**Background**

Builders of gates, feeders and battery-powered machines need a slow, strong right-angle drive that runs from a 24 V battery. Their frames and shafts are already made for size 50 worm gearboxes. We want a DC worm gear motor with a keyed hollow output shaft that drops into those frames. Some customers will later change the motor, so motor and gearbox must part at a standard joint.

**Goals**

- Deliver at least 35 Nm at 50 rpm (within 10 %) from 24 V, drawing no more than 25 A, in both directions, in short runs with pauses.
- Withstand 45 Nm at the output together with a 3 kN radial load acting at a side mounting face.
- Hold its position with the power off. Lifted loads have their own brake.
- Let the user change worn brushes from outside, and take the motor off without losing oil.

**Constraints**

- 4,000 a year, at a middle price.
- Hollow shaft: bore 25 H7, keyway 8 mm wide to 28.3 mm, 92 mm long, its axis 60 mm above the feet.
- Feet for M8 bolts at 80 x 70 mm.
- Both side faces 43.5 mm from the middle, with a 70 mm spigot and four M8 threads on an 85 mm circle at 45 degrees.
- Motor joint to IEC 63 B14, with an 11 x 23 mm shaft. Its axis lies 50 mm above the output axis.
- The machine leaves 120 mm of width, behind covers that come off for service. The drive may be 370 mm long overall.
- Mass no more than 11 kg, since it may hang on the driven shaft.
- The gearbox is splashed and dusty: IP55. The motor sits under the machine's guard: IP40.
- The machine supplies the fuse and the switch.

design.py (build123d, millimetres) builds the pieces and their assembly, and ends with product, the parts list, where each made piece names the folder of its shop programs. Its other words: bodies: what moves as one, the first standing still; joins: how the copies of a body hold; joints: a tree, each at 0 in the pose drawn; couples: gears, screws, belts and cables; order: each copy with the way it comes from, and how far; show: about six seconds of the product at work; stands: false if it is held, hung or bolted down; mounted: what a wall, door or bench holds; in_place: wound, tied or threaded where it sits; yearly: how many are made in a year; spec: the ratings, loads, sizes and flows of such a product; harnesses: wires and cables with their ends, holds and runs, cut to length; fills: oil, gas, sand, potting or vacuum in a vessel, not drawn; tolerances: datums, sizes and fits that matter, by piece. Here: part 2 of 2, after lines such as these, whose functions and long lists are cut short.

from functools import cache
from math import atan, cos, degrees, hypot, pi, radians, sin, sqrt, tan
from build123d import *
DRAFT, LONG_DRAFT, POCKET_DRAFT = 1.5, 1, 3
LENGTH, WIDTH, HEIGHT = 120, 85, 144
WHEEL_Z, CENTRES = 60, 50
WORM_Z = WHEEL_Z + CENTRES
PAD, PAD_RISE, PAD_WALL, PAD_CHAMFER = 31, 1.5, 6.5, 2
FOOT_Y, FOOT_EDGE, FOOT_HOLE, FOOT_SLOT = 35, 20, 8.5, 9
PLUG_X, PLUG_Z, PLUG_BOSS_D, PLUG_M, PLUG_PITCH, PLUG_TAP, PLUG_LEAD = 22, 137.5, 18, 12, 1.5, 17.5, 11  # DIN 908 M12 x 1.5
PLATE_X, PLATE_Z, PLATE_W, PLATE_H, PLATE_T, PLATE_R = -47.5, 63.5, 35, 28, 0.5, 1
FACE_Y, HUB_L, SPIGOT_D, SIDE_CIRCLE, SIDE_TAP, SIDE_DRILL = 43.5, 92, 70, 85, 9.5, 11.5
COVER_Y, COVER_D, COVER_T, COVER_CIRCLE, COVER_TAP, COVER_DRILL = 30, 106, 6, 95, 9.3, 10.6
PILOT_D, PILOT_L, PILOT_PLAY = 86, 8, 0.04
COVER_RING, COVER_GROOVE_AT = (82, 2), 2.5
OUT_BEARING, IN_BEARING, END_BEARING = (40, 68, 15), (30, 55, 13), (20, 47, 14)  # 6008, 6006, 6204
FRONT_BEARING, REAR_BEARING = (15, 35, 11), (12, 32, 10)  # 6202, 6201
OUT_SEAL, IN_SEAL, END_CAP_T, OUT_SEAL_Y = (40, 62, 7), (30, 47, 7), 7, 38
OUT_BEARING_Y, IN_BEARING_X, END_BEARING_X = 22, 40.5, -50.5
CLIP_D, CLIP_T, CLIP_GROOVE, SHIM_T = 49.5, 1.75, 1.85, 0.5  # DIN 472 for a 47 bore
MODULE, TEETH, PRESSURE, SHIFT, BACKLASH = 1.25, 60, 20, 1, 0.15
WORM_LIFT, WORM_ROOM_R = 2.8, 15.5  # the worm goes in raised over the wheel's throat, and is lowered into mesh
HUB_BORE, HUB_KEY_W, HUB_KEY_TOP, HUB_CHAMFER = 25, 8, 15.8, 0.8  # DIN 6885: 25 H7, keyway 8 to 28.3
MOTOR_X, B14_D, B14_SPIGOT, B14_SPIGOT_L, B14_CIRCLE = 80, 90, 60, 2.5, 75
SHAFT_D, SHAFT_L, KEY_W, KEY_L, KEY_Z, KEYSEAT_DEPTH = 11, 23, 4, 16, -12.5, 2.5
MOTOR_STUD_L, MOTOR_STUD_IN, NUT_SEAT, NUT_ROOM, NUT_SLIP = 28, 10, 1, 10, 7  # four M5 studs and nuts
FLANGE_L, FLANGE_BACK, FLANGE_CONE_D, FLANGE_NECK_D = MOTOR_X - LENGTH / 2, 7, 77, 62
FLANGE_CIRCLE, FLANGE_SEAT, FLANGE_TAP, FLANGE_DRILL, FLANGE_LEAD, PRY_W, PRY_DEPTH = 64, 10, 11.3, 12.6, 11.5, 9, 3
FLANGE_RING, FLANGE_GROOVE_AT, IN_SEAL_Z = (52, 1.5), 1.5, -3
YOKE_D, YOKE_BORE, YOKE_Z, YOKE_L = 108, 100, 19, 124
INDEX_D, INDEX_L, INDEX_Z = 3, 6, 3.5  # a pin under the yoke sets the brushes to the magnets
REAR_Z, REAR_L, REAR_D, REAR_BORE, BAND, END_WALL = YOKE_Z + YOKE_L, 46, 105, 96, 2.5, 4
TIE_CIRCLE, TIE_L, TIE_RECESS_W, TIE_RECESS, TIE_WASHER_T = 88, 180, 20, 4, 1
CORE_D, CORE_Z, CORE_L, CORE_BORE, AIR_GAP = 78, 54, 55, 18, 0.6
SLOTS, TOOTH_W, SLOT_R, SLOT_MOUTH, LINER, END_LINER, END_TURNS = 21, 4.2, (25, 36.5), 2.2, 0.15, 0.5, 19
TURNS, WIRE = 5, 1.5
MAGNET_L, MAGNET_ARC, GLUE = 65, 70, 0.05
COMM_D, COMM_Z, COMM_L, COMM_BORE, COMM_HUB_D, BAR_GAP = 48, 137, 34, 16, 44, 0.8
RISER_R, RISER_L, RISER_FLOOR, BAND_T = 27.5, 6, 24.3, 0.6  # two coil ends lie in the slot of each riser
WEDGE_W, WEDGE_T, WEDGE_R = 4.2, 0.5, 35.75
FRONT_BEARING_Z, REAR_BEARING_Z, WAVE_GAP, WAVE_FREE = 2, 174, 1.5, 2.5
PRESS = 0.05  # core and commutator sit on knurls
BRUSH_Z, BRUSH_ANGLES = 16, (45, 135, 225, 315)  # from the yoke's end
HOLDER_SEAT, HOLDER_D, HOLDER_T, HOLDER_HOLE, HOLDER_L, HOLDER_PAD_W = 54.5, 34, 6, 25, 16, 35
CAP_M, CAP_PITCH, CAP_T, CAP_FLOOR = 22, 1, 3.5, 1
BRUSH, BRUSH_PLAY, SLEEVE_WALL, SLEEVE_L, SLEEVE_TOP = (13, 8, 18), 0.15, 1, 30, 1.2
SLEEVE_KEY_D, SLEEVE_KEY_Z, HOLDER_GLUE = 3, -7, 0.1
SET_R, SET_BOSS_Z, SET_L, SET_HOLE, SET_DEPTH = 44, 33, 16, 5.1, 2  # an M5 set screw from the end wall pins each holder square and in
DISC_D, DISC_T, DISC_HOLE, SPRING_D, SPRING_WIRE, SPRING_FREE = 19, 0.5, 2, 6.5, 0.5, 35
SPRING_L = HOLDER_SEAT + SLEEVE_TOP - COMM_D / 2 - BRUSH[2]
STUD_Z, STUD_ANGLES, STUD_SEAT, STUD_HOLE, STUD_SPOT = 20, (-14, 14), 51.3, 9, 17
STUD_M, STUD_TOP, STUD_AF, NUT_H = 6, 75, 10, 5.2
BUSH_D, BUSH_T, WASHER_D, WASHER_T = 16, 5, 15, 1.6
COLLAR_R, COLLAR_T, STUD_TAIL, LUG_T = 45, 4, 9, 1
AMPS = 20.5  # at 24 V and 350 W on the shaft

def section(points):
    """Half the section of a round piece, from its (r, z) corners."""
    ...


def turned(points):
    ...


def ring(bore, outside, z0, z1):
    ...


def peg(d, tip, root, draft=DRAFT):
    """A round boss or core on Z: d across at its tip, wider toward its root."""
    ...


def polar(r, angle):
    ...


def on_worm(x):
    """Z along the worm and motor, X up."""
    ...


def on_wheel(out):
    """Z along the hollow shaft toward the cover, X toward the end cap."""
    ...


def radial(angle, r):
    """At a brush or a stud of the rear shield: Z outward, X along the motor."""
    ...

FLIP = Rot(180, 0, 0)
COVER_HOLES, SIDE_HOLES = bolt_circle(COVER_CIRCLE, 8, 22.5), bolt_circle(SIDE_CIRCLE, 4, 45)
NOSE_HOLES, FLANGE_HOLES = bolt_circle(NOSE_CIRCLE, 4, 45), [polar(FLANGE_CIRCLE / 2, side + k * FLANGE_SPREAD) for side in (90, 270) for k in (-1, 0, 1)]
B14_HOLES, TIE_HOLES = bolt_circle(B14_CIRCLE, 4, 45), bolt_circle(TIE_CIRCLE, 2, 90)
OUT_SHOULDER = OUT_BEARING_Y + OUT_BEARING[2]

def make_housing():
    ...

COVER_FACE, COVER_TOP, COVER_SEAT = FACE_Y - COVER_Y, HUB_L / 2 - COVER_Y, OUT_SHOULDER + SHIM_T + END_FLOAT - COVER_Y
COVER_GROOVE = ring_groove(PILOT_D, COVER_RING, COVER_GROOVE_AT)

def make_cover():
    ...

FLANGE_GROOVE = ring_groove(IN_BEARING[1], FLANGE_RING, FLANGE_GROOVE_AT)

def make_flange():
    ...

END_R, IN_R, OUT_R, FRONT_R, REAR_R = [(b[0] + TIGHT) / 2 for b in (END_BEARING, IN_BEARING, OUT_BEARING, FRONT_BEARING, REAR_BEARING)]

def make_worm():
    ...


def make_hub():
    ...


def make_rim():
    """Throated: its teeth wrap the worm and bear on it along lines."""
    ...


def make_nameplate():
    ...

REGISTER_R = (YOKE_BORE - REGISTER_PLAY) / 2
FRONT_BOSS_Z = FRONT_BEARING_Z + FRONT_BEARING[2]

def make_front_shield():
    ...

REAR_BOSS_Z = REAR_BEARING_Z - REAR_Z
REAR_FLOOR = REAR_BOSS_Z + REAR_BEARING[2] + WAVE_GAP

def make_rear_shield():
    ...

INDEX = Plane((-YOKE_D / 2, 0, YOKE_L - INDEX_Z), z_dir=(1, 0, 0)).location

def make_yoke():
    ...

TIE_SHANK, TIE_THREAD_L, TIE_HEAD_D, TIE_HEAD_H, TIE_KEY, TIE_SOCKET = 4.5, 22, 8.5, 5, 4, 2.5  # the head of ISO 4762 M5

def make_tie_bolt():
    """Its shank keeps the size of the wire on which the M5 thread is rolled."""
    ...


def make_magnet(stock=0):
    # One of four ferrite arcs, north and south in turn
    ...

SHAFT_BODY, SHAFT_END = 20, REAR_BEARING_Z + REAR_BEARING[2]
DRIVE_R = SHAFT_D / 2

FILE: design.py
SHAFT_FRONT = [(DRIVE_R - 0.5, -SHAFT_L), (DRIVE_R, 0.5 - SHAFT_L), (DRIVE_R, 0), (FRONT_R - 0.5, 0), (FRONT_R, 1),
               (FRONT_R, FRONT_BOSS_Z), (SHAFT_BODY / 2 - 0.5, FRONT_BOSS_Z), (SHAFT_BODY / 2, FRONT_BOSS_Z + 0.5)]
SHAFT_REAR = [(REAR_R - 0.5, SHAFT_END), (REAR_R, SHAFT_END - 1), (REAR_R, REAR_BEARING_Z), (COMM_BORE / 2 - 0.4, REAR_BEARING_Z),
              ((COMM_BORE + PRESS) / 2, REAR_BEARING_Z - 1), ((COMM_BORE + PRESS) / 2, COMM_Z), (CORE_BORE / 2 - 0.3, COMM_Z), (CORE_BORE / 2 - 0.3, CORE_Z + CORE_L + 1),
              ((CORE_BORE + PRESS) / 2, CORE_Z + CORE_L), ((CORE_BORE + PRESS) / 2, CORE_Z), (SHAFT_BODY / 2, CORE_Z)]
KEY_FLOOR = SHAFT_D / 2 - KEYSEAT_DEPTH


def make_motor_shaft():
    with BuildPart() as shaft:
        revolve(section([(0, -SHAFT_L)] + SHAFT_FRONT + SHAFT_REAR[::-1] + [(0, SHAFT_END)]), Axis.Z)
        add(make_key(), mode=Mode.SUBTRACT)
    return shaft.part


def slot_outline(inset):
    """One armature slot on +X, between teeth of even width."""
    with BuildSketch() as slot:
        Circle(SLOT_R[1] - inset)
        Circle(SLOT_R[0] + inset, mode=Mode.SUBTRACT)
        with Locations(((TOOTH_W / 2 + inset) / sin(pi / SLOTS), 0)):
            Polygon((0, 0), polar(CORE_D, -180 / SLOTS), polar(CORE_D, 180 / SLOTS), align=None, mode=Mode.INTERSECT)
        fillet(slot.vertices(), 1.2 - inset)
    return slot.sketch


def make_core():
    with BuildPart() as core:
        with BuildSketch():
            Circle(CORE_D / 2)
            Circle(CORE_BORE / 2, mode=Mode.SUBTRACT)
            with PolarLocations(0, SLOTS):
                add(slot_outline(0), mode=Mode.SUBTRACT)
            with PolarLocations(CORE_D / 2, SLOTS):
                Rectangle(8, SLOT_MOUTH, mode=Mode.SUBTRACT)
        extrude(amount=CORE_L)
    return core.part


def make_winding():
    # Wave winding, one coil a slot: the room it fills, and the skirt of coil ends that runs into the risers, banded with glass tape after fusing
    riser, top, slot = COMM_Z - CORE_Z, WEDGE_R - GLUE, slot_outline(LINER) & Rectangle(2 * WEDGE_R, CORE_D)
    with BuildPart() as winding:
        with BuildSketch(Plane.XZ) as ends:
            with Locations((top, -END_TURNS / 2), (top, CORE_L + END_TURNS / 2)):
                Rectangle(top - 17, END_TURNS - 2 * END_LINER, align=(Align.MAX, Align.CENTER))
            fillet([v for v in ends.vertices() if abs(v.Y - CORE_L / 2) > CORE_L / 2 + 1], 7)
        revolve(axis=Axis.Z)
        with BuildSketch(Plane.XY.offset(-END_LINER)), PolarLocations(0, SLOTS):
            add(slot)
        extrude(amount=CORE_L + 2 * END_LINER)
        add(ring(COMM_D, 2 * (RISER_R + BAND_T), CORE_L + END_TURNS - 2, riser - 1))
        with BuildSketch(Plane.XY.offset(riser - 1)):
            Circle(RISER_R + BAND_T)
            Circle(RISER_R + GLUE, mode=Mode.SUBTRACT)
            with PolarLocations(RISER_FLOOR, SLOTS):
                Rectangle(RISER_R - RISER_FLOOR + BAND_T / 2, WIRE, align=(Align.MIN, Align.CENTER))
        extrude(amount=RISER_L + 1)
    return winding.part


def make_slot_wedge():
    with BuildPart() as wedge:
        Box(WEDGE_W, CORE_L, WEDGE_T, align=(Align.CENTER, Align.CENTER, Align.MIN))
    return wedge.part


BAR_HALF = 180 / SLOTS - degrees(BAR_GAP / COMM_D)
BAR_SIDE = [(RISER_FLOOR, WIRE / 2), (RISER_R, WIRE / 2), polar(RISER_R, BAR_HALF), polar(21.5, BAR_HALF), (21.2, 1.1), (19.1, 1.7)]  # slot, head and dovetail
BAR_SECTION = BAR_SIDE + [(x, -y) for x, y in BAR_SIDE[::-1]]


def drawn_bar():
    with BuildPart() as bar:
        with BuildSketch():
            Polygon(*BAR_SECTION, align=None)
        extrude(amount=COMM_L)
    return bar.part


def make_bar():
    """The brush track is turned out of the drawn section, which stays as a slotted riser at one end."""
    with BuildPart() as bar:
        add(drawn_bar())
        add(ring(COMM_D, 2 * RISER_R + 2, RISER_L, COMM_L), mode=Mode.SUBTRACT)
    return bar.part


def make_commutator_hub():
    with BuildPart() as hub:
        add(peg(COMM_HUB_D, 0, COMM_L, 0.6))
        Hole(COMM_BORE / 2)
        with PolarLocations(0, SLOTS):
            add(drawn_bar(), mode=Mode.SUBTRACT)
    return hub.part


SLEEVE = (BRUSH[0] + 2 * SLEEVE_WALL, BRUSH[1] + 2 * SLEEVE_WALL)


def make_sleeve():
    with BuildPart() as sleeve:
        with BuildSketch():
            Rectangle(*SLEEVE)
            Rectangle(*BRUSH[:2], mode=Mode.SUBTRACT)
        extrude(amount=-SLEEVE_L)
        with Locations((0, 0, SLEEVE_KEY_Z)):  # the holder's phenolic fills these holes and takes the cap's thrust
            Cylinder(SLEEVE_KEY_D / 2, 2 * SLEEVE[1], rotation=(90, 0, 0), mode=Mode.SUBTRACT)
    return sleeve.part


HOLDER_R = HOLDER_HOLE / 2 - HOLDER_GLUE
SET_SEAT = Plane((HOLDER_R, 0, SET_R - HOLDER_SEAT), z_dir=(1, 0, 0)).location


def set_seat(out):
    return SET_SEAT * peg(SET_HOLE, -SET_DEPTH, out)


def make_holder():
    """z = 0 on the shield's pad; moulded round its sleeve."""
    with BuildPart() as holder:
        revolve(section([(0, -HOLDER_L), (HOLDER_R - 0.8, -HOLDER_L), (HOLDER_R - 0.15, 1 - HOLDER_L), (HOLDER_R, 0), (HOLDER_D / 2, 0), (HOLDER_D / 2 - 0.2, HOLDER_T),
                         (CAP_M / 2 + 0.5, HOLDER_T), (CAP_M / 2, HOLDER_T - 0.5), (CAP_M / 2, CAP_FLOOR), (0, CAP_FLOOR)]), Axis.Z)
        fillet(holder.edges().filter_by(GeomType.CIRCLE).group_by(Axis.Z)[-1].sort_by(SortBy.RADIUS)[-1], 0.8)
        add(Pos(0, 0, SLEEVE_TOP) * make_sleeve(), mode=Mode.SUBTRACT)
        Box(*BRUSH[:2], 2 * SLEEVE_L, mode=Mode.SUBTRACT)
        add(set_seat(1), mode=Mode.SUBTRACT)
    return holder.part


def make_brush_cap():
    with BuildPart() as cap:
        revolve(section([(0, 0), (CAP_M / 2, 0), (CAP_M / 2, CAP_T), (8.5, CAP_T), (6.5, CAP_T + 1.8), (0, CAP_T + 1.8)]), Axis.Z)
        with BuildSketch(Plane((0, 0, CAP_T + 1.8), z_dir=(0, 0, -1))):  # screwdriver slot
            Rectangle(1.4, 12)
        extrude(amount=2, taper=POCKET_DRAFT, mode=Mode.SUBTRACT)
    return cap.part


def make_contact_disc():
    with BuildPart() as disc:
        Cylinder(DISC_D / 2, DISC_T, align=(Align.CENTER, Align.CENTER, Align.MIN))
        Hole(DISC_HOLE / 2)
    return disc.part


def make_brush_spring():
    return ring(SPRING_D - 2 * SPRING_WIRE, SPRING_D, 0, SPRING_L)


STUD_L = STUD_TOP - COLLAR_R


def make_stud():
    """M6 at both ends of a hexagon collar; z = 0 on the collar's outer face."""
    with BuildPart() as stud:
        add(ring(0, STUD_M, -COLLAR_T - STUD_TAIL, STUD_L))
        chamfer(stud.edges().filter_by(GeomType.CIRCLE), 0.6)
        with BuildSketch():
            RegularPolygon(STUD_AF / 2, 6, major_radius=False)
        extrude(amount=-COLLAR_T)
    return stud.part


def make_bush():
    """The outer insulator; z = 0 on the shield's spot face."""
    bore, neck = STUD_M / 2 + 0.1, STUD_HOLE / 2 - 0.1
    with BuildPart() as bush:
        revolve(section([(bore, -3), (neck, -3), (neck, 0), (BUSH_D / 2, 0), (BUSH_D / 2 - 0.15, BUSH_T), (bore + 0.15, BUSH_T)]), Axis.Z)
    return bush.part


def make_saddle():
    # The inner insulator: its back fits the shield's bore and its socket keeps the stud from turning
    with BuildPart() as saddle:
        add(peg(BUSH_D - 0.4, REAR_BORE / 2 - COLLAR_R + 1, -2.5))
        with Locations((0, 0, -COLLAR_R)):
            Cylinder(REAR_BORE / 2, 2 * BUSH_D, rotation=(0, 90, 0), mode=Mode.INTERSECT)
        with BuildSketch():
            RegularPolygon(STUD_AF / 2 + 0.1, 6, major_radius=False)
        extrude(amount=-COLLAR_T, mode=Mode.SUBTRACT)
        Hole(STUD_M / 2 + 0.1)
    return saddle.part


# Bought parts


def make_bearing(bore, outside, width):
    """The inner ring, and the outer one with its balls."""
    a, b, c = bore / 2, bore / 2 + 0.16 * (outside - bore), outside / 2
    race = [(b, width / 4), (b - 1, width / 2), (b, 3 * width / 4)]
    return (turned([(a, 0.3), (a + 0.3, 0), (b, 0), *race, (b, width), (a + 0.3, width), (a, width - 0.3)]),
            turned([(c, 0.3), (c - 0.3, 0), (b + 0.25, 0), *[(r + 0.03, z) for r, z in race], (b + 0.25, width), (c - 0.3, width), (c, width - 0.3)]))


def make_seal(bore, outside, width):
    """Its lip and open side toward z = 0."""
    a, c = bore / 2, outside / 2
    return turned([(c - 0.4, 0), (c, 0.5), (c, width - 0.3), (c - 0.3, width), (c - 1.8, width), (c - 2, width - 0.4), (a + 2.5, width - 0.4), (a + 2.2, width - 1),
                   (a, width - 0.6), (a, width - 1.2), (a + 0.8, width - 2.5), (a, 1.8), (a + 1, 0.8), (a + 2.5, 0.8), (a + 2.5, width - 2.5), (c - 2, width - 2.5), (c - 2, 0)])


def make_end_cap():
    r = END_BEARING[1] / 2
    return turned([(0, 0), (r - 0.8, 0), (r, 0.8), (r, END_CAP_T), (r - 2, END_CAP_T), (r - 2, 2), (0, 2)])


def make_snap_ring():
    with BuildPart() as clip:
        with BuildSketch():
            Circle(CLIP_D / 2)
            with Locations((1, 0)):
                Circle(CLIP_D / 2 - 3.5, mode=Mode.SUBTRACT)
            with PolarLocations(20.8, 2, -20, 80):
                Circle(2.8)
                Circle(1.25, mode=Mode.SUBTRACT)
            Polygon((0, 0), polar(CLIP_D, -13), polar(CLIP_D, 13), align=None, mode=Mode.SUBTRACT)
        extrude(amount=-CLIP_T)
    return clip.part


def make_o_ring(bore, cord):
    return Solid.make_torus((bore + cord) / 2, cord / 2)


def make_screw(d, length, head_d, head_h, drive):
    """drive: star (hexalobular pan head) or socket."""
    with BuildPart() as screw:
        add(ring(0, head_d, 0, head_h))
        fillet(screw.edges().sort_by(Axis.Z)[-1], 1.2 if drive == "star" else 0.4)
        with BuildSketch(Plane.XY.offset(head_h)):
            if drive == "star":
                Circle(2.25)
                with PolarLocations(2.5, 6):
                    Circle(0.9, mode=Mode.SUBTRACT)
            else:
                RegularPolygon(0.4 * min(d, 7.5), 6, major_radius=False)
        extrude(amount=-2.4, mode=Mode.SUBTRACT)
        add(turned([(0, 0), (d / 2, 0), (d / 2, 0.6 - length), (d / 2 - 0.6, -length), (0, -length)]))
    return screw.part


def make_rod(length, socket=0):
    """M5 over its whole length: a stud, or with a socket a set screw."""
    with BuildPart() as rod:
        add(ring(0, 5, -length, 0))
        chamfer(rod.edges().sort_by(Axis.Z)[0], 0.6)
        if socket:
            with BuildSketch():
                RegularPolygon(socket / 2, 6, major_radius=False)
            extrude(amount=-3, mode=Mode.SUBTRACT)
    return rod.part


def make_nut(m, flats, high):
    with BuildPart() as nut:
        with BuildSketch():
            RegularPolygon(flats / 2, 6, major_radius=False)
        extrude(amount=high)
        revolve(section([(m / 2, 0), (flats / 2, 0), (flats / 2 + 1, 0.6), (flats / 2 + 1, high - 0.6), (flats / 2, high), (m / 2, high)]), Axis.Z, mode=Mode.INTERSECT)
    return nut.part


def make_lock_washer():
    with BuildPart() as washer:
        add(ring(6.1, 11.8, 0, WASHER_T))
        Box(8, 0.8, 8, align=(Align.MIN, Align.CENTER, Align.CENTER), mode=Mode.SUBTRACT)
    return washer.part


def make_wave_washer():
    """Three waves, WAVE_FREE high when free; drawn squeezed, a few tenths into the bearing that it presses on."""
    r, t, rise = REAR_BEARING[1] / 2 - 2.5, 0.3, WAVE_GAP + 0.2
    with BuildPart() as washer:
        for k in range(6):
            wires = [Rot(0, 0, 60 * k + a) * section([(r + u, z + v) for u, v in ((-2, 0), (2, 0), (2, -t), (-2, -t))])
                     for a in range(0, 61, 15) for z in [-rise * sin(radians(90 * k + 1.5 * a)) ** 2]]
            loft(wires)
    return washer.part


def make_key():
    """DIN 6885 A 4 x 4 x 16, in its seat on the motor shaft."""
    with BuildPart() as key:
        with BuildSketch(Plane.YZ.offset(KEY_FLOOR)), Locations((0, KEY_Z)):
            SlotOverall(KEY_L, KEY_W, rotation=90)
        extrude(amount=KEY_W)
    return key.part


def make_brush():
    """z = 0 on the motor's axis; a neck takes the spring, and the slack shunt ends in the contact disc."""
    top, neck, spigot = COMM_D / 2 + BRUSH[2], 1.5, SPRING_D - 2 * SPRING_WIRE - 0.2
    with BuildPart() as brush:
        Box(BRUSH[0] - BRUSH_PLAY, BRUSH[1] - BRUSH_PLAY, top, align=(Align.CENTER, Align.CENTER, Align.MIN))
        Cylinder(COMM_D / 2, 2 * BRUSH[0], rotation=(0, 90, 0), mode=Mode.SUBTRACT)
        add(ring(0, spigot, top, top + neck))
        coil = Edge.make_helix((SPRING_L - 3) / 3, SPRING_L - 3, 1.7, (0, 0, top + 1))
        add(Solid.sweep(Face(Wire.make_circle(0.8, Plane(coil @ 0, z_dir=coil % 0))), Wire([coil]), is_frenet=True))
        add([ring(0, spigot, top + SPRING_L - 2.5, top + SPRING_L), ring(0, DISC_HOLE - 0.1, top + SPRING_L, top + SPRING_L + DISC_T)])
    return brush.part


POSE = Rot(0, 0, 90)


def on_input(x):
    return POSE * on_worm(x)


def on_output(out):
    return POSE * on_wheel(out)


def on_motor(z):
    return on_input(MOTOR_X + z)


def in_rear(angle, r):
    return on_motor(REAR_Z) * radial(angle, r)


if __name__ == "__main__":
    out_inner, out_outer = make_bearing(*OUT_BEARING)
    in_inner, in_outer = make_bearing(*IN_BEARING)
    end_inner, end_outer = make_bearing(*END_BEARING)
    front_inner, front_outer = make_bearing(*FRONT_BEARING)
    rear_inner, rear_outer = make_bearing(*REAR_BEARING)
    cover_screw, flange_screw = make_screw(5, 14, 9.5, 3.7, "star"), make_screw(5, 20, 8.5, 5, "socket")
    motor_stud, motor_nut, set_screw, tie_bolt = make_rod(MOTOR_STUD_L), make_nut(5, 8, 4.7), make_rod(SET_L, 2.5), make_tie_bolt()
    out_seal, magnet, bar, wedge, nut = make_seal(*OUT_SEAL), make_magnet(), make_bar(), make_slot_wedge(), make_nut(STUD_M, STUD_AF, NUT_H)
    holder, sleeve, brush, spring = make_holder(), make_sleeve(), make_brush(), make_brush_spring()
    disc, cap, stud, bush, saddle = make_contact_disc(), make_brush_cap(), make_stud(), make_bush(), make_saddle()
    washer, lock_washer = ring(6.4, WASHER_D, 0, WASHER_T), make_lock_washer()
    sides, flange, stack = (on_output(0), on_output(0) * FLIP), on_input(LENGTH / 2), STUD_SEAT + BUSH_T
    under_lug = COLLAR_R - COLLAR_T - LUG_T - WASHER_T
    assembly = Compound(children=[
        POSE * make_housing(),  # Housing-1
        on_output(COVER_Y) * make_cover(),  # Output cover-1
        on_output(COVER_Y + (COVER_GROOVE[0][1] + COVER_GROOVE[2][1]) / 2) * make_o_ring(*COVER_RING),  # Cover O-ring-1
        *[on_output(COVER_Y + COVER_T) * Pos(at) * cover_screw for at in COVER_HOLES],  # Cover screw
        on_output(0) * make_hub(),  # Wheel hub-1
        on_output(0) * make_rim(),  # Worm wheel rim-1
        *[side * Pos(0, 0, OUT_BEARING_Y) * out_inner for side in sides],  # Output bearing inner
        *[side * Pos(0, 0, OUT_BEARING_Y) * out_outer for side in sides],  # Output bearing outer
        on_output(OUT_SHOULDER) * ring(55, OUT_BEARING[1] - 0.2, 0, SHIM_T),  # Output shim-1
        *[side * Pos(0, 0, OUT_SEAL_Y) * out_seal for side in sides],  # Output seal
        on_input(0) * make_worm(),  # Worm shaft-1
        on_input(IN_BEARING_X) * in_inner,  # Input bearing inner-1
        on_input(IN_BEARING_X) * in_outer,  # Input bearing outer-1
        on_input(END_BEARING_X) * end_inner,  # End bearing inner-1
        on_input(END_BEARING_X) * end_outer,  # End bearing outer-1
        on_input(END_BEARING_X) * make_snap_ring(),  # Snap ring-1
        on_input(-LENGTH / 2) * make_end_cap(),  # End cap-1
        on_input(IN_BEARING_X + IN_BEARING[2]) * ring(45, IN_BEARING[1] - 0.2, 0, SHIM_T),  # Shim-1
        flange * make_flange(),  # Input flange-1
        flange * Pos(0, 0, (FLANGE_GROOVE[0][1] + FLANGE_GROOVE[2][1]) / 2) * make_o_ring(*FLANGE_RING),  # Flange O-ring-1
        flange * Pos(0, 0, IN_SEAL_Z) * make_seal(*IN_SEAL),  # Input seal-1
        *[flange * Pos(*at, FLANGE_SEAT) * flange_screw for at in FLANGE_HOLES],  # Flange screw
        *[on_motor(MOTOR_STUD_IN) * Pos(at) * motor_stud for at in B14_HOLES],  # Motor stud
        *[flange * Pos(*at, FLANGE_BACK + NUT_SEAT) * FLIP * motor_nut for at in B14_HOLES],  # Motor nut
        POSE * Pos(PLUG_X, 0, PLUG_Z) * ring(PLUG_M + 0.2, 17, 0, 1.5),  # Plug washer-1
        POSE * Pos(PLUG_X, 0, PLUG_Z + 1.5) * make_screw(PLUG_M, 12, 17, 3, "socket"),  # Oil plug-1
        POSE * Plane((PLATE_X, 0, PLATE_Z), (0, -1, 0), (-1, 0, 0)).location * make_nameplate(),  # Nameplate-1
        on_motor(0) * make_front_shield(),  # Front shield-1
        on_motor(YOKE_Z) * make_yoke(),  # Yoke-1
        on_motor(YOKE_Z) * INDEX * ring(0, INDEX_D, 0, INDEX_L),  # Index pin-1
        *[on_motor(CORE_Z + CORE_L / 2) * Rot(0, 0, angle) * magnet for angle in BRUSH_ANGLES],  # Magnet
        on_motor(REAR_Z) * make_rear_shield(),  # Rear shield-1
        *[on_motor(REAR_Z + REAR_L - TIE_RECESS) * Pos(at) * ring(5.3, 10, 0, TIE_WASHER_T) for at in TIE_HOLES],  # Tie washer
        *[on_motor(REAR_Z + REAR_L - TIE_RECESS + TIE_WASHER_T) * Pos(at) * tie_bolt for at in TIE_HOLES],  # Tie bolt
        on_motor(0) * make_motor_shaft(),  # Motor shaft-1
        on_motor(0) * make_key(),  # Key-1
        on_motor(CORE_Z) * make_core(),  # Armature core-1
        on_motor(CORE_Z) * make_winding(),  # Armature winding-1
        *[on_motor(CORE_Z + CORE_L / 2) * Rot(0, 0, 360 * k / SLOTS) * Plane.YZ.offset(WEDGE_R).location * wedge for k in range(SLOTS)],  # Slot wedge
        on_motor(COMM_Z) * make_commutator_hub(),  # Commutator hub-1
        *[on_motor(COMM_Z) * Rot(0, 0, 360 * k / SLOTS) * bar for k in range(SLOTS)],  # Commutator bar
        on_motor(FRONT_BEARING_Z) * front_inner,  # Front bearing inner-1
        on_motor(FRONT_BEARING_Z) * front_outer,  # Front bearing outer-1
        on_motor(REAR_BEARING_Z) * rear_inner,  # Rear bearing inner-1
        on_motor(REAR_BEARING_Z) * rear_outer,  # Rear bearing outer-1
        on_motor(REAR_Z + REAR_FLOOR) * make_wave_washer(),  # Wave washer-1
        *[in_rear(angle, HOLDER_SEAT) * holder for angle in BRUSH_ANGLES],  # Brush holder
        *[in_rear(angle, HOLDER_SEAT) * SET_SEAT * Pos(0, 0, SET_L - SET_DEPTH) * set_screw for angle in BRUSH_ANGLES],  # Holder screw
        *[in_rear(angle, HOLDER_SEAT + SLEEVE_TOP) * sleeve for angle in BRUSH_ANGLES],  # Brush sleeve
        *[in_rear(angle, 0) * brush for angle in BRUSH_ANGLES],  # Carbon brush
        *[in_rear(angle, COMM_D / 2 + BRUSH[2]) * spring for angle in BRUSH_ANGLES],  # Brush spring
        *[in_rear(angle, HOLDER_SEAT + SLEEVE_TOP) * disc for angle in BRUSH_ANGLES],  # Contact disc
        *[in_rear(angle, HOLDER_SEAT + SLEEVE_TOP + DISC_T) * cap for angle in BRUSH_ANGLES],  # Brush cap
        *[in_rear(angle, COLLAR_R) * stud for angle in STUD_ANGLES],  # Terminal stud
        *[in_rear(angle, COLLAR_R) * saddle for angle in STUD_ANGLES],  # Inner insulator
        in_rear(STUD_ANGLES[0], STUD_SEAT) * bush,  # Red insulator-1
        in_rear(STUD_ANGLES[1], STUD_SEAT) * bush,  # Black insulator-1
        *[in_rear(angle, stack) * washer for angle in STUD_ANGLES],  # Terminal washer
        *[in_rear(angle, r) * lock_washer for r in (stack + WASHER_T, under_lug) for angle in STUD_ANGLES],  # Lock washer
        *[in_rear(angle, stack + 2 * WASHER_T + k * NUT_H) * Rot(0, 0, 20 * k) * nut for k in (0, 1) for angle in STUD_ANGLES],  # Terminal nut
        *[in_rear(angle, under_lug - NUT_H) * Rot(0, 0, 30) * nut for angle in STUD_ANGLES],  # Lug nut
    ])

BLUE, MOTOR_BLUE = "#1560b8 paint", "#4a90e2 paint"


def made(folder, material, finish, **more):
    return {"folder": folder, "material": material, "finish": finish, **more}


def bought(name, material, finish, **more):
    return {"bought": name, "material": material, "finish": finish, **more}


def thread(male, d, pitch, start, end):
    return {"male": male, "d": d, "pitch": pitch, "from": list(start), "to": list(end)}


def copies(name, count, first=1):
    return [f"{name}-{k}" for k in range(first, first + count)]


def rings(name, k=1):
    return [f"{name} bearing inner-{k}", f"{name} bearing outer-{k}"]


def put(names, way, travel, **more):
    return {"put": [names] if isinstance(names, str) else names, "from": list(way), "travel": travel, **more}


def group(name, first, *steps):
    return {"group": name, "steps": [{"put": [first] if isinstance(first, str) else first}, *steps]}


def outward(angle, sign=1):
    return [sign * sin(radians(angle)), 0, sign * cos(radians(angle))]


def rear_point(angle, r, z):
    return list((on_motor(REAR_Z + z) * Pos(polar(r, angle))).position)


def on_sleeve(angle, r, side=0):
    """A solder joint on one side of a brush sleeve, or on its face toward the armature."""
    at = in_rear(angle % 360, r) * (Pos(0, -side * SLEEVE[1] / 2) if side else Pos(-SLEEVE[0] / 2, 0))
    return {"on": f"Brush sleeve-{BRUSH_ANGLES.index(angle % 360) + 1}", "by": "solder", "at": list(at.position), "out": outward(angle + 90, side) if side else TO_CAP}


def pole(k, net, colour, lane, lengths):
    # A lead from stud k to the nearest brush, and a link to the opposite one, bedded on the end wall in RTV silicone
    stud, after = STUD_ANGLES[k - 1], "Terminal nut-4"
    way = stud // abs(stud)
    lug = {"on": f"Terminal stud-{k}", "by": "ring M6", "at": rear_point(stud, COLLAR_R - COLLAR_T, STUD_Z), "out": TO_CAP, "row": outward(stud, -1)}
    dabs = {name: {"by": "glue", "on": "Rear shield-1", "at": rear_point(angle * way, lane, REAR_L - END_WALL - 1.5), "along": outward((angle + 90) * way)}
            for name, angle in [("first dab", 115), ("second dab", 165)]}
    return [{"name": f"{colour.title()} lead", "after": after, "ends": {"stud": lug, "brush": on_sleeve(45 * way, 35)},
             "runs": [["stud", lengths[0], "brush"]], "wires": [[net, "stud.1", "brush.1", f"AWG12 PTFE {colour}", AMPS]]},
            {"name": f"{colour.title()} link", "after": after, "ends": {"near": on_sleeve(45 * way, lane, way), "far": on_sleeve(225 * way, lane, -way)}, "holds": dabs,
             "runs": [["near", lengths[1], "first dab", lengths[2], "second dab", lengths[3], "far"]], "wires": [[net, "near.1", "far.1", f"AWG16 silicone {colour}", AMPS / 2]]}]


def fit(at, size="H7", position=0.03):
    return {"at": list(at), "size": size, "position": position, "ra": 1.6}


def shoulder(at, place=0.05):
    return {"at": list(at), "place": place}


CAP_THREAD = [thread(True, CAP_M, CAP_PITCH, (0, 0, 0), (0, 0, CAP_T))]
HOLDER_THREAD = [thread(False, CAP_M, CAP_PITCH, (0, 0, CAP_FLOOR), (0, 0, HOLDER_T - 0.5))]
TO_MOTOR, TO_CAP, TO_COVER, TO_FAR, UP, DOWN = (0, 1, 0), (0, -1, 0), (1, 0, 0), (-1, 0, 0), (0, 0, 1), (0, 0, -1)
BARS, WEDGES, INSULATORS = copies("Commutator bar", SLOTS), copies("Slot wedge", SLOTS), ("Red insulator-1", "Black insulator-1")
BRUSHES, STUDS = list(enumerate(BRUSH_ANGLES, 1)), list(enumerate(STUD_ANGLES, 1))

product = {
    "name": "DC worm gear motor",
    "yearly": 4000,
    "pieces": {
        "Housing": made("housing", "aluminium A380", BLUE),
        "Output cover": made("cover", "aluminium A380", BLUE),
        "Input flange": made("flange", "aluminium A380", MOTOR_BLUE),
        "Worm shaft": made("worm", "nitriding steel 31CrMoV9", "steel"),
        "Wheel hub": made("hub", "cast iron", "cast iron"),
        "Worm wheel rim": made("rim", "bronze CuSn12", "bronze"),
        "Nameplate": made("nameplate", "aluminium 5052-H32", "aluminium"),
        "Front shield": made("front_shield", "aluminium A380", MOTOR_BLUE),
        "Rear shield": made("rear_shield", "aluminium A380", MOTOR_BLUE),
        "Yoke": made("yoke", "mild steel S235", MOTOR_BLUE),
        "Tie bolt": made("tie_bolt", "bolt steel 23MnB4", "zinc steel", threads=[thread(True, 5, 0.8, (0, 0, TIE_THREAD_L - TIE_L), (0, 0, -TIE_L))]),
        "Magnet": made("magnet", "ceramic ferrite magnet", "dark grey plastic"),
        "Motor shaft": made("motor_shaft", "steel C45", "steel"),
        "Armature core": made("core", "electrical steel M400-50A", "steel"),
        "Armature winding": made("winding", "copper winding", "copper"),
        "Slot wedge": made("wedge", "aramid paper", "#e4d8b0 plastic"),
        "Commutator bar": made("bar", "copper ETP", "copper"),
        "Commutator hub": made("commutator_hub", "bakelite", "brown plastic"),
        "Brush holder": made("holder", "bakelite", "black plastic", threads=HOLDER_THREAD),
        "Brush sleeve": made("sleeve", "brass C260", "brass"),
        "Brush spring": made("brush_spring", "spring steel", "steel"),
        "Contact disc": made("contact_disc", "brass C260", "brass"),
        "Brush cap": made("brush_cap", "bakelite", "black plastic", threads=CAP_THREAD),
        "Terminal stud": made("stud", "brass C360", "brass"),
        "Red insulator": made("bush", "bakelite", "#d8262c plastic"),
        "Black insulator": made("bush", "bakelite", "black plastic"),
        "Inner insulator": made("saddle", "bakelite", "black plastic"),
        **{f"{name} bearing {part}": {"bought": f"BEARING {number}"} for part in ("inner", "outer")
           for name, number in [("Output", 6008), ("Input", 6006), ("End", 6204), ("Front", 6202), ("Rear", 6201)]},
        "Output seal": bought("radial shaft seal DIN 3760 AS 40 x 62 x 7 NBR", "rubber NBR", "#8e8e8a plastic"),
        "Input seal": bought("radial shaft seal DIN 3760 AS 30 x 47 x 7 NBR", "rubber NBR", "#8e8e8a plastic"),
        "End cap": bought("end cover 47 x 7, NBR on steel", "rubber NBR", "#303034 plastic"),
        "Cover O-ring": {"bought": "ORING 82x2", "material": "rubber NBR"},
        "Flange O-ring": {"bought": "ORING 52x1.5", "material": "rubber NBR"},
        "Snap ring": bought("retaining ring DIN 472 47 x 1.75", "spring steel", "blackened steel", flexible=True),
        "Shim": bought("shim ring DIN 988 45 x 55 x 0.5", "spring steel", "steel"),
        "Output shim": bought("shim ring DIN 988 55 x 68 x 0.5", "spring steel", "steel"),
        "Wave washer": bought(f"bearing preload wave washer 23 x 31 x 0.3, {WAVE_FREE} high", "spring steel", "steel", flexible=True),
        "Key": bought("parallel key DIN 6885 A 4 x 4 x 16", "steel C45", "steel"),
        "Oil plug": bought("screw plug DIN 908 M12 x 1.5", "free-cutting steel 11SMnPb30", "zinc steel", threads=[thread(True, PLUG_M, PLUG_PITCH, (0, 0, 0), (0, 0, -12))]),
        "Plug washer": bought("sealing washer DIN 7603 12 x 17 x 1.5", "aluminium 1050-H14", "aluminium"),
        "Carbon brush": bought("copper-graphite brush 8 x 13 x 18 with shunt, 12 A", "graphite", "dark grey plastic"),
        "Cover screw": bought("hexalobular pan head screw ISO 14583 M5 x 14", "bolt steel 23MnB4", "zinc steel", threads=[thread(True, 5, 0.8, (0, 0, 0), (0, 0, -14))]),
        "Flange screw": {"bought": "ISO4762 M5x20"},
        # Studs, their nuts and the set screws go in with thread lock
        "Motor stud": {"bought": f"ROD M5x{MOTOR_STUD_L}", "finish": "zinc steel"},
        "Motor nut": {"bought": "ISO4032 M5", "finish": "zinc steel"},
        "Holder screw": {"bought": f"ISO4026 M5x{SET_L}"},
        "Index pin": {"bought": f"ISO2338 {INDEX_D}x{INDEX_L}"},
        "Tie washer": {"bought": "ISO7089 M5", "finish": "zinc steel"},
        "Terminal washer": bought("brass washer 6.4 x 15 x 1.6", "brass C260", "brass"),
        "Lock washer": bought("spring lock washer DIN 127 B6", "spring steel", "zinc steel"),
        "Terminal nut": {"bought": "ISO4032 M6", "material": "brass C360", "finish": "brass"},
        "Lug nut": {"bought": "ISO4032 M6", "material": "brass C360", "finish": "brass"},
    },
    "bodies": {
        "frame": ["Housing-1"],  # the brushes stand with it, though their springs feed them in as they wear
        # Motor shaft and worm turn as one; between them is a key in a sliding fit
        "rotor": ["Motor shaft-1", "Key-1", "Armature core-1", "Armature winding-1", *WEDGES, "Commutator hub-1", *BARS, "Worm shaft-1",
                  *[rings(name)[0] for name in ("Front", "Rear", "Input", "End")]],
        "wheel": ["Wheel hub-1", "Worm wheel rim-1", *copies("Output bearing inner", 2)],
    },
    "joins": [
        ["Worm wheel rim-1", "Wheel hub-1", "overmould"],  # bronze cast on the raw hub; the hub is finished next, and the teeth are cut on its bore
        *[[inner, "Wheel hub-1", "press"] for inner in copies("Output bearing inner", 2)],
        *[[rings(name)[0], "Worm shaft-1", "press"] for name in ("Input", "End")],
        *[[rings(name)[0], "Motor shaft-1", "press"] for name in ("Front", "Rear")],
        # Seals, end cap and key are drawn at their nominal sizes, without the oversize that holds them
        ["Output seal-1", "Output cover-1", "press"], ["Output seal-2", "Housing-1", "press"], ["Input seal-1", "Input flange-1", "press"],
        ["End cap-1", "Housing-1", "press"], ["Snap ring-1", "Housing-1", "snap"], ["Nameplate-1", "Housing-1", "glue"],
        *[[magnet, "Yoke-1", "glue"] for magnet in copies("Magnet", 4)], ["Index pin-1", "Yoke-1", "press"],
        ["Key-1", "Motor shaft-1", "press"], ["Armature core-1", "Motor shaft-1", "press"], ["Commutator hub-1", "Motor shaft-1", "press"],
        *[["Armature winding-1", copy, "glue"] for copy in ("Armature core-1", *WEDGES)],  # baked varnish
        *[["Commutator hub-1", bar, "overmould"] for bar in BARS],
        *[["Armature winding-1", bar, "weld"] for bar in BARS],  # the coil ends are fused into the risers by a resistance electrode
        *[[f"Brush holder-{k}", f"Brush sleeve-{k}", "overmould"] for k, _ in BRUSHES],
        *[[f"Brush holder-{k}", "Rear shield-1", "glue"] for k, _ in BRUSHES],
        *[[f"Carbon brush-{k}", f"Contact disc-{k}", "solder"] for k, _ in BRUSHES],
    ],
    "joints": [{"name": "motor", "type": "hinge", "on": "frame", "moves": "rotor", "at": [0, 0, WORM_Z], "axis": TO_MOTOR},
               {"name": "output", "type": "hinge", "on": "frame", "moves": "wheel", "at": [0, 0, WHEEL_Z], "axis": TO_COVER}],
    "couples": [{"follows": "output", "drive": "motor", "ratio": 1 / TEETH, "between": ["Worm wheel rim-1", "Worm shaft-1"]}],
    "order": [
        # Rim, commutator hub and brush holders are formed round their inserts, not pushed on
        {"put": ["Housing-1"]},
        group("wheel", "Wheel hub-1", put("Worm wheel rim-1", TO_COVER, 60), put(rings("Output"), TO_COVER, 30), put(rings("Output", 2), TO_FAR, 30)),
        put("@wheel", TO_COVER, 100), put("Output shim-1", TO_COVER, 20),
        group("cover", "Output cover-1", put("Cover O-ring-1", TO_FAR, 12)),
        put("@cover", TO_COVER, 30), put(copies("Cover screw", 8), TO_COVER, 25),
        {"put": ["Worm shaft-1"], "path": [[0, 0, WORM_LIFT], [0, LENGTH, 0]]},
        put(rings("Input"), TO_MOTOR, 40), put(rings("End"), TO_CAP, 30), put("Snap ring-1", TO_CAP, 15), put("End cap-1", TO_CAP, 12), put("Shim-1", TO_MOTOR, 30),
        # The output seals go on over a fitting sleeve, and a stepped mandrel sets their depth
        put("Output seal-1", TO_COVER, 12), put("Output seal-2", TO_FAR, 12),
        group("flange", "Input flange-1", put("Flange O-ring-1", TO_CAP, 10), put("Input seal-1", TO_MOTOR, 30)),
        put("@flange", TO_MOTOR, 30), put(copies("Flange screw", 6), TO_MOTOR, 40),
        # The oil goes in before the plug
        put("Plug washer-1", UP, 10), put("Oil plug-1", UP, 20), put("Nameplate-1", TO_CAP, 20),

        group("motor", "Front shield-1",
              group("armature", "Motor shaft-1", put("Armature core-1", TO_MOTOR, 130),
                    group("commutator", BARS, put("Commutator hub-1", TO_MOTOR, 30)), put("@commutator", TO_MOTOR, 45),
                    {"put": ["Armature winding-1"], "in_place": "wound"}, put(WEDGES, TO_CAP, 80),
                    # Fused, banded and varnished, the armature is skimmed and balanced on its journals before the bearings go on
                    put(rings("Front"), TO_CAP, 40), put(rings("Rear"), TO_MOTOR, 15)),
              put("@armature", TO_MOTOR, 60),
              # The magnets are glued in a fixture that locates on the index pin
              group("stator", "Yoke-1", put("Index pin-1", DOWN, 10), put(copies("Magnet", 4), TO_MOTOR, 100)), put("@stator", TO_MOTOR, 170),
              group("brush gear", "Rear shield-1",
                    *[step for k, angle in BRUSHES for step in (
                        group(f"holder {k}", f"Brush sleeve-{k}", put(f"Brush holder-{k}", outward(angle), 25)), put(f"@holder {k}", outward(angle), 40))],
                    put(copies("Holder screw", 4), TO_MOTOR, 25),
                    *[step for k, angle in STUDS for step in (
                        group(f"stud {k}", f"Terminal stud-{k}", put(f"Inner insulator-{k}", outward(angle), 35)),
                        {"put": [f"@stud {k}"], "path": [[40 * v for v in outward(angle, -1)], [0, -40, 0]]},
                        *[put(copy, outward(angle), 30) for copy in (INSULATORS[k - 1], f"Terminal washer-{k}", f"Lock washer-{k}", f"Terminal nut-{k}", f"Terminal nut-{k + 2}")])],
                    *[{"put": [copy], "path": [[25 * v for v in outward(angle, -1)], [0, -40, 0]]} for k, angle in STUDS for copy in (f"Lock washer-{k + 2}", f"Lug nut-{k}")],
                    put("Wave washer-1", TO_CAP, 60)),
              put("@brush gear", TO_MOTOR, 60), put(copies("Tie washer", 2), TO_MOTOR, 10), put(copies("Tie bolt", 2), TO_MOTOR, TIE_L + 5),
              *[step for k, angle in BRUSHES for step in (
                  group(f"brush {k}", f"Carbon brush-{k}", put(f"Brush spring-{k}", outward(angle), 20), put(f"Contact disc-{k}", outward(angle), 5)),
                  put(f"@brush {k}", outward(angle), 45), put(f"Brush cap-{k}", outward(angle), 10))],
              put(copies("Motor stud", 4), TO_CAP, 15), put("Key-1", UP, 10)),
        # The motor seats on its spigot; each nut is then slipped in from the side and tightened with an open-ended torque spanner
        put("@motor", TO_MOTOR, 30),
        *[{"put": [f"Motor nut-{k}"], "path": [[0, -6.15, 0], [side * NUT_SLIP, 0, 0], [0, 3.5, 0], [side * 25, 0, 0]]} for k, side in enumerate((1, 1, -1, -1), 1)],
    ],
    "harnesses": [*pole(1, "+24V", "red", 35, (39, 50, 32, 44)), *pole(2, "0V", "black", 32, (39, 46, 29, 41))],
    "tolerances": {
        "Housing": {"general": "ISO 2768-mK", "datums": [[0, -COVER_Y, WHEEL_Z - COVER_CIRCLE / 2], [PILOT_D / 2, 4 - COVER_Y, WHEEL_Z], [LENGTH / 2 - PAD + 2, FOOT_Y, 0]],
                    "features": [fit((PILOT_D / 2, 4 - COVER_Y, WHEEL_Z)), fit((OUT_BEARING[1] / 2, OUT_SHOULDER - 5, WHEEL_Z)),
                                 fit((IN_BEARING_X + 5, IN_BEARING[1] / 2, WORM_Z)), fit((END_BEARING_X + 5, END_BEARING[1] / 2, WORM_Z)),
                                 shoulder((OUT_BEARING[1] / 2 - 1, OUT_SHOULDER, WHEEL_Z))]},
        "Output cover": {"datums": [[COVER_CIRCLE / 2, 0, 0], [(PILOT_D - PILOT_PLAY) / 2, 0, -1]],
                         "features": [fit((OUT_BEARING[1] / 2, 0, 0)), shoulder((OUT_BEARING[1] / 2 - 1, 0, COVER_SEAT))]},
        "Wheel hub": {"datums": [[OUT_R + 1, 0, -OUT_BEARING_Y], [OUT_R, 0, -OUT_BEARING_Y - 5]], "features": [fit((0, HUB_BORE / 2, 0)), shoulder((OUT_R + 1, 0, OUT_BEARING_Y))]},
        "Front shield": {"datums": [[YOKE_D / 2 - 2, 0, YOKE_Z], [REGISTER_R, 0, YOKE_Z + 3]],
                         "features": [fit((FRONT_BEARING[1] / 2, 0, FRONT_BEARING_Z + 5)), shoulder((FRONT_BEARING[1] / 2 - 1, 0, FRONT_BEARING_Z), 0.1), fit((B14_SPIGOT / 2, 0, -1), [-0.007, 0.012], 0.05)]},
        "Yoke": {"datums": [[YOKE_D / 2 - 2, 0, 0]], "features": [fit((YOKE_BORE / 2, 0, YOKE_L / 2), "H8", 0.05), shoulder((YOKE_D / 2 - 2, 0, YOKE_L), 0.1)]},
        "Rear shield": {"datums": [[0, YOKE_D / 2 - 2, 0], [0, REGISTER_R, -3]],
                        "features": [fit((REAR_BEARING[1] / 2, 0, REAR_BOSS_Z + 5)), shoulder((REAR_BEARING[1] / 2 - 1, 0, REAR_FLOOR), 0.1)]},
        "Motor shaft": {"datums": [[FRONT_R + 1, 0, FRONT_BOSS_Z], [FRONT_R, 0, FRONT_BEARING_Z + 5]],
                        "features": [fit((0, DRIVE_R, KEY_Z), [-0.003, 0.008], 0.02), shoulder((REAR_R + 1, 0, REAR_BEARING_Z), 0.1)]},
    },
    "show": [{"move": {"motor": 360 * TEETH}, "seconds": 6, "steady": True}],
    "stands": False,
    "mounted": ["Housing-1"],
    "fills": [{"in": "Housing-1", "of": "synthetic gear oil VG 320", "litres": 0.15}],
    # Short-time duty; fuse and switch belong to the machine that it drives
    "spec": {"volts": 24, "watts": 350, "rpm": 3000, "ip": 40, "grams": 8200, "size": [331, 109, 183],
             "mates": [["Housing-1", "worm box 050"], ["Wheel hub-1", "keyed hub 25"], ["Input flange-1", "IEC 63 B14 input"], ["Front shield-1", "IEC 63 B14 motor"]],
             "work": [{"drive": "motor", "by": "motor", "out": "output", "newtons": 40000, "rated": 1115}],
             "loads": [{"joint": "output", "newton_metres": 45}, {"on": "Wheel hub-1", "newtons": 3000, "way": [0, 0, -1], "at": [FACE_Y, 0, WHEEL_Z]}]},
}
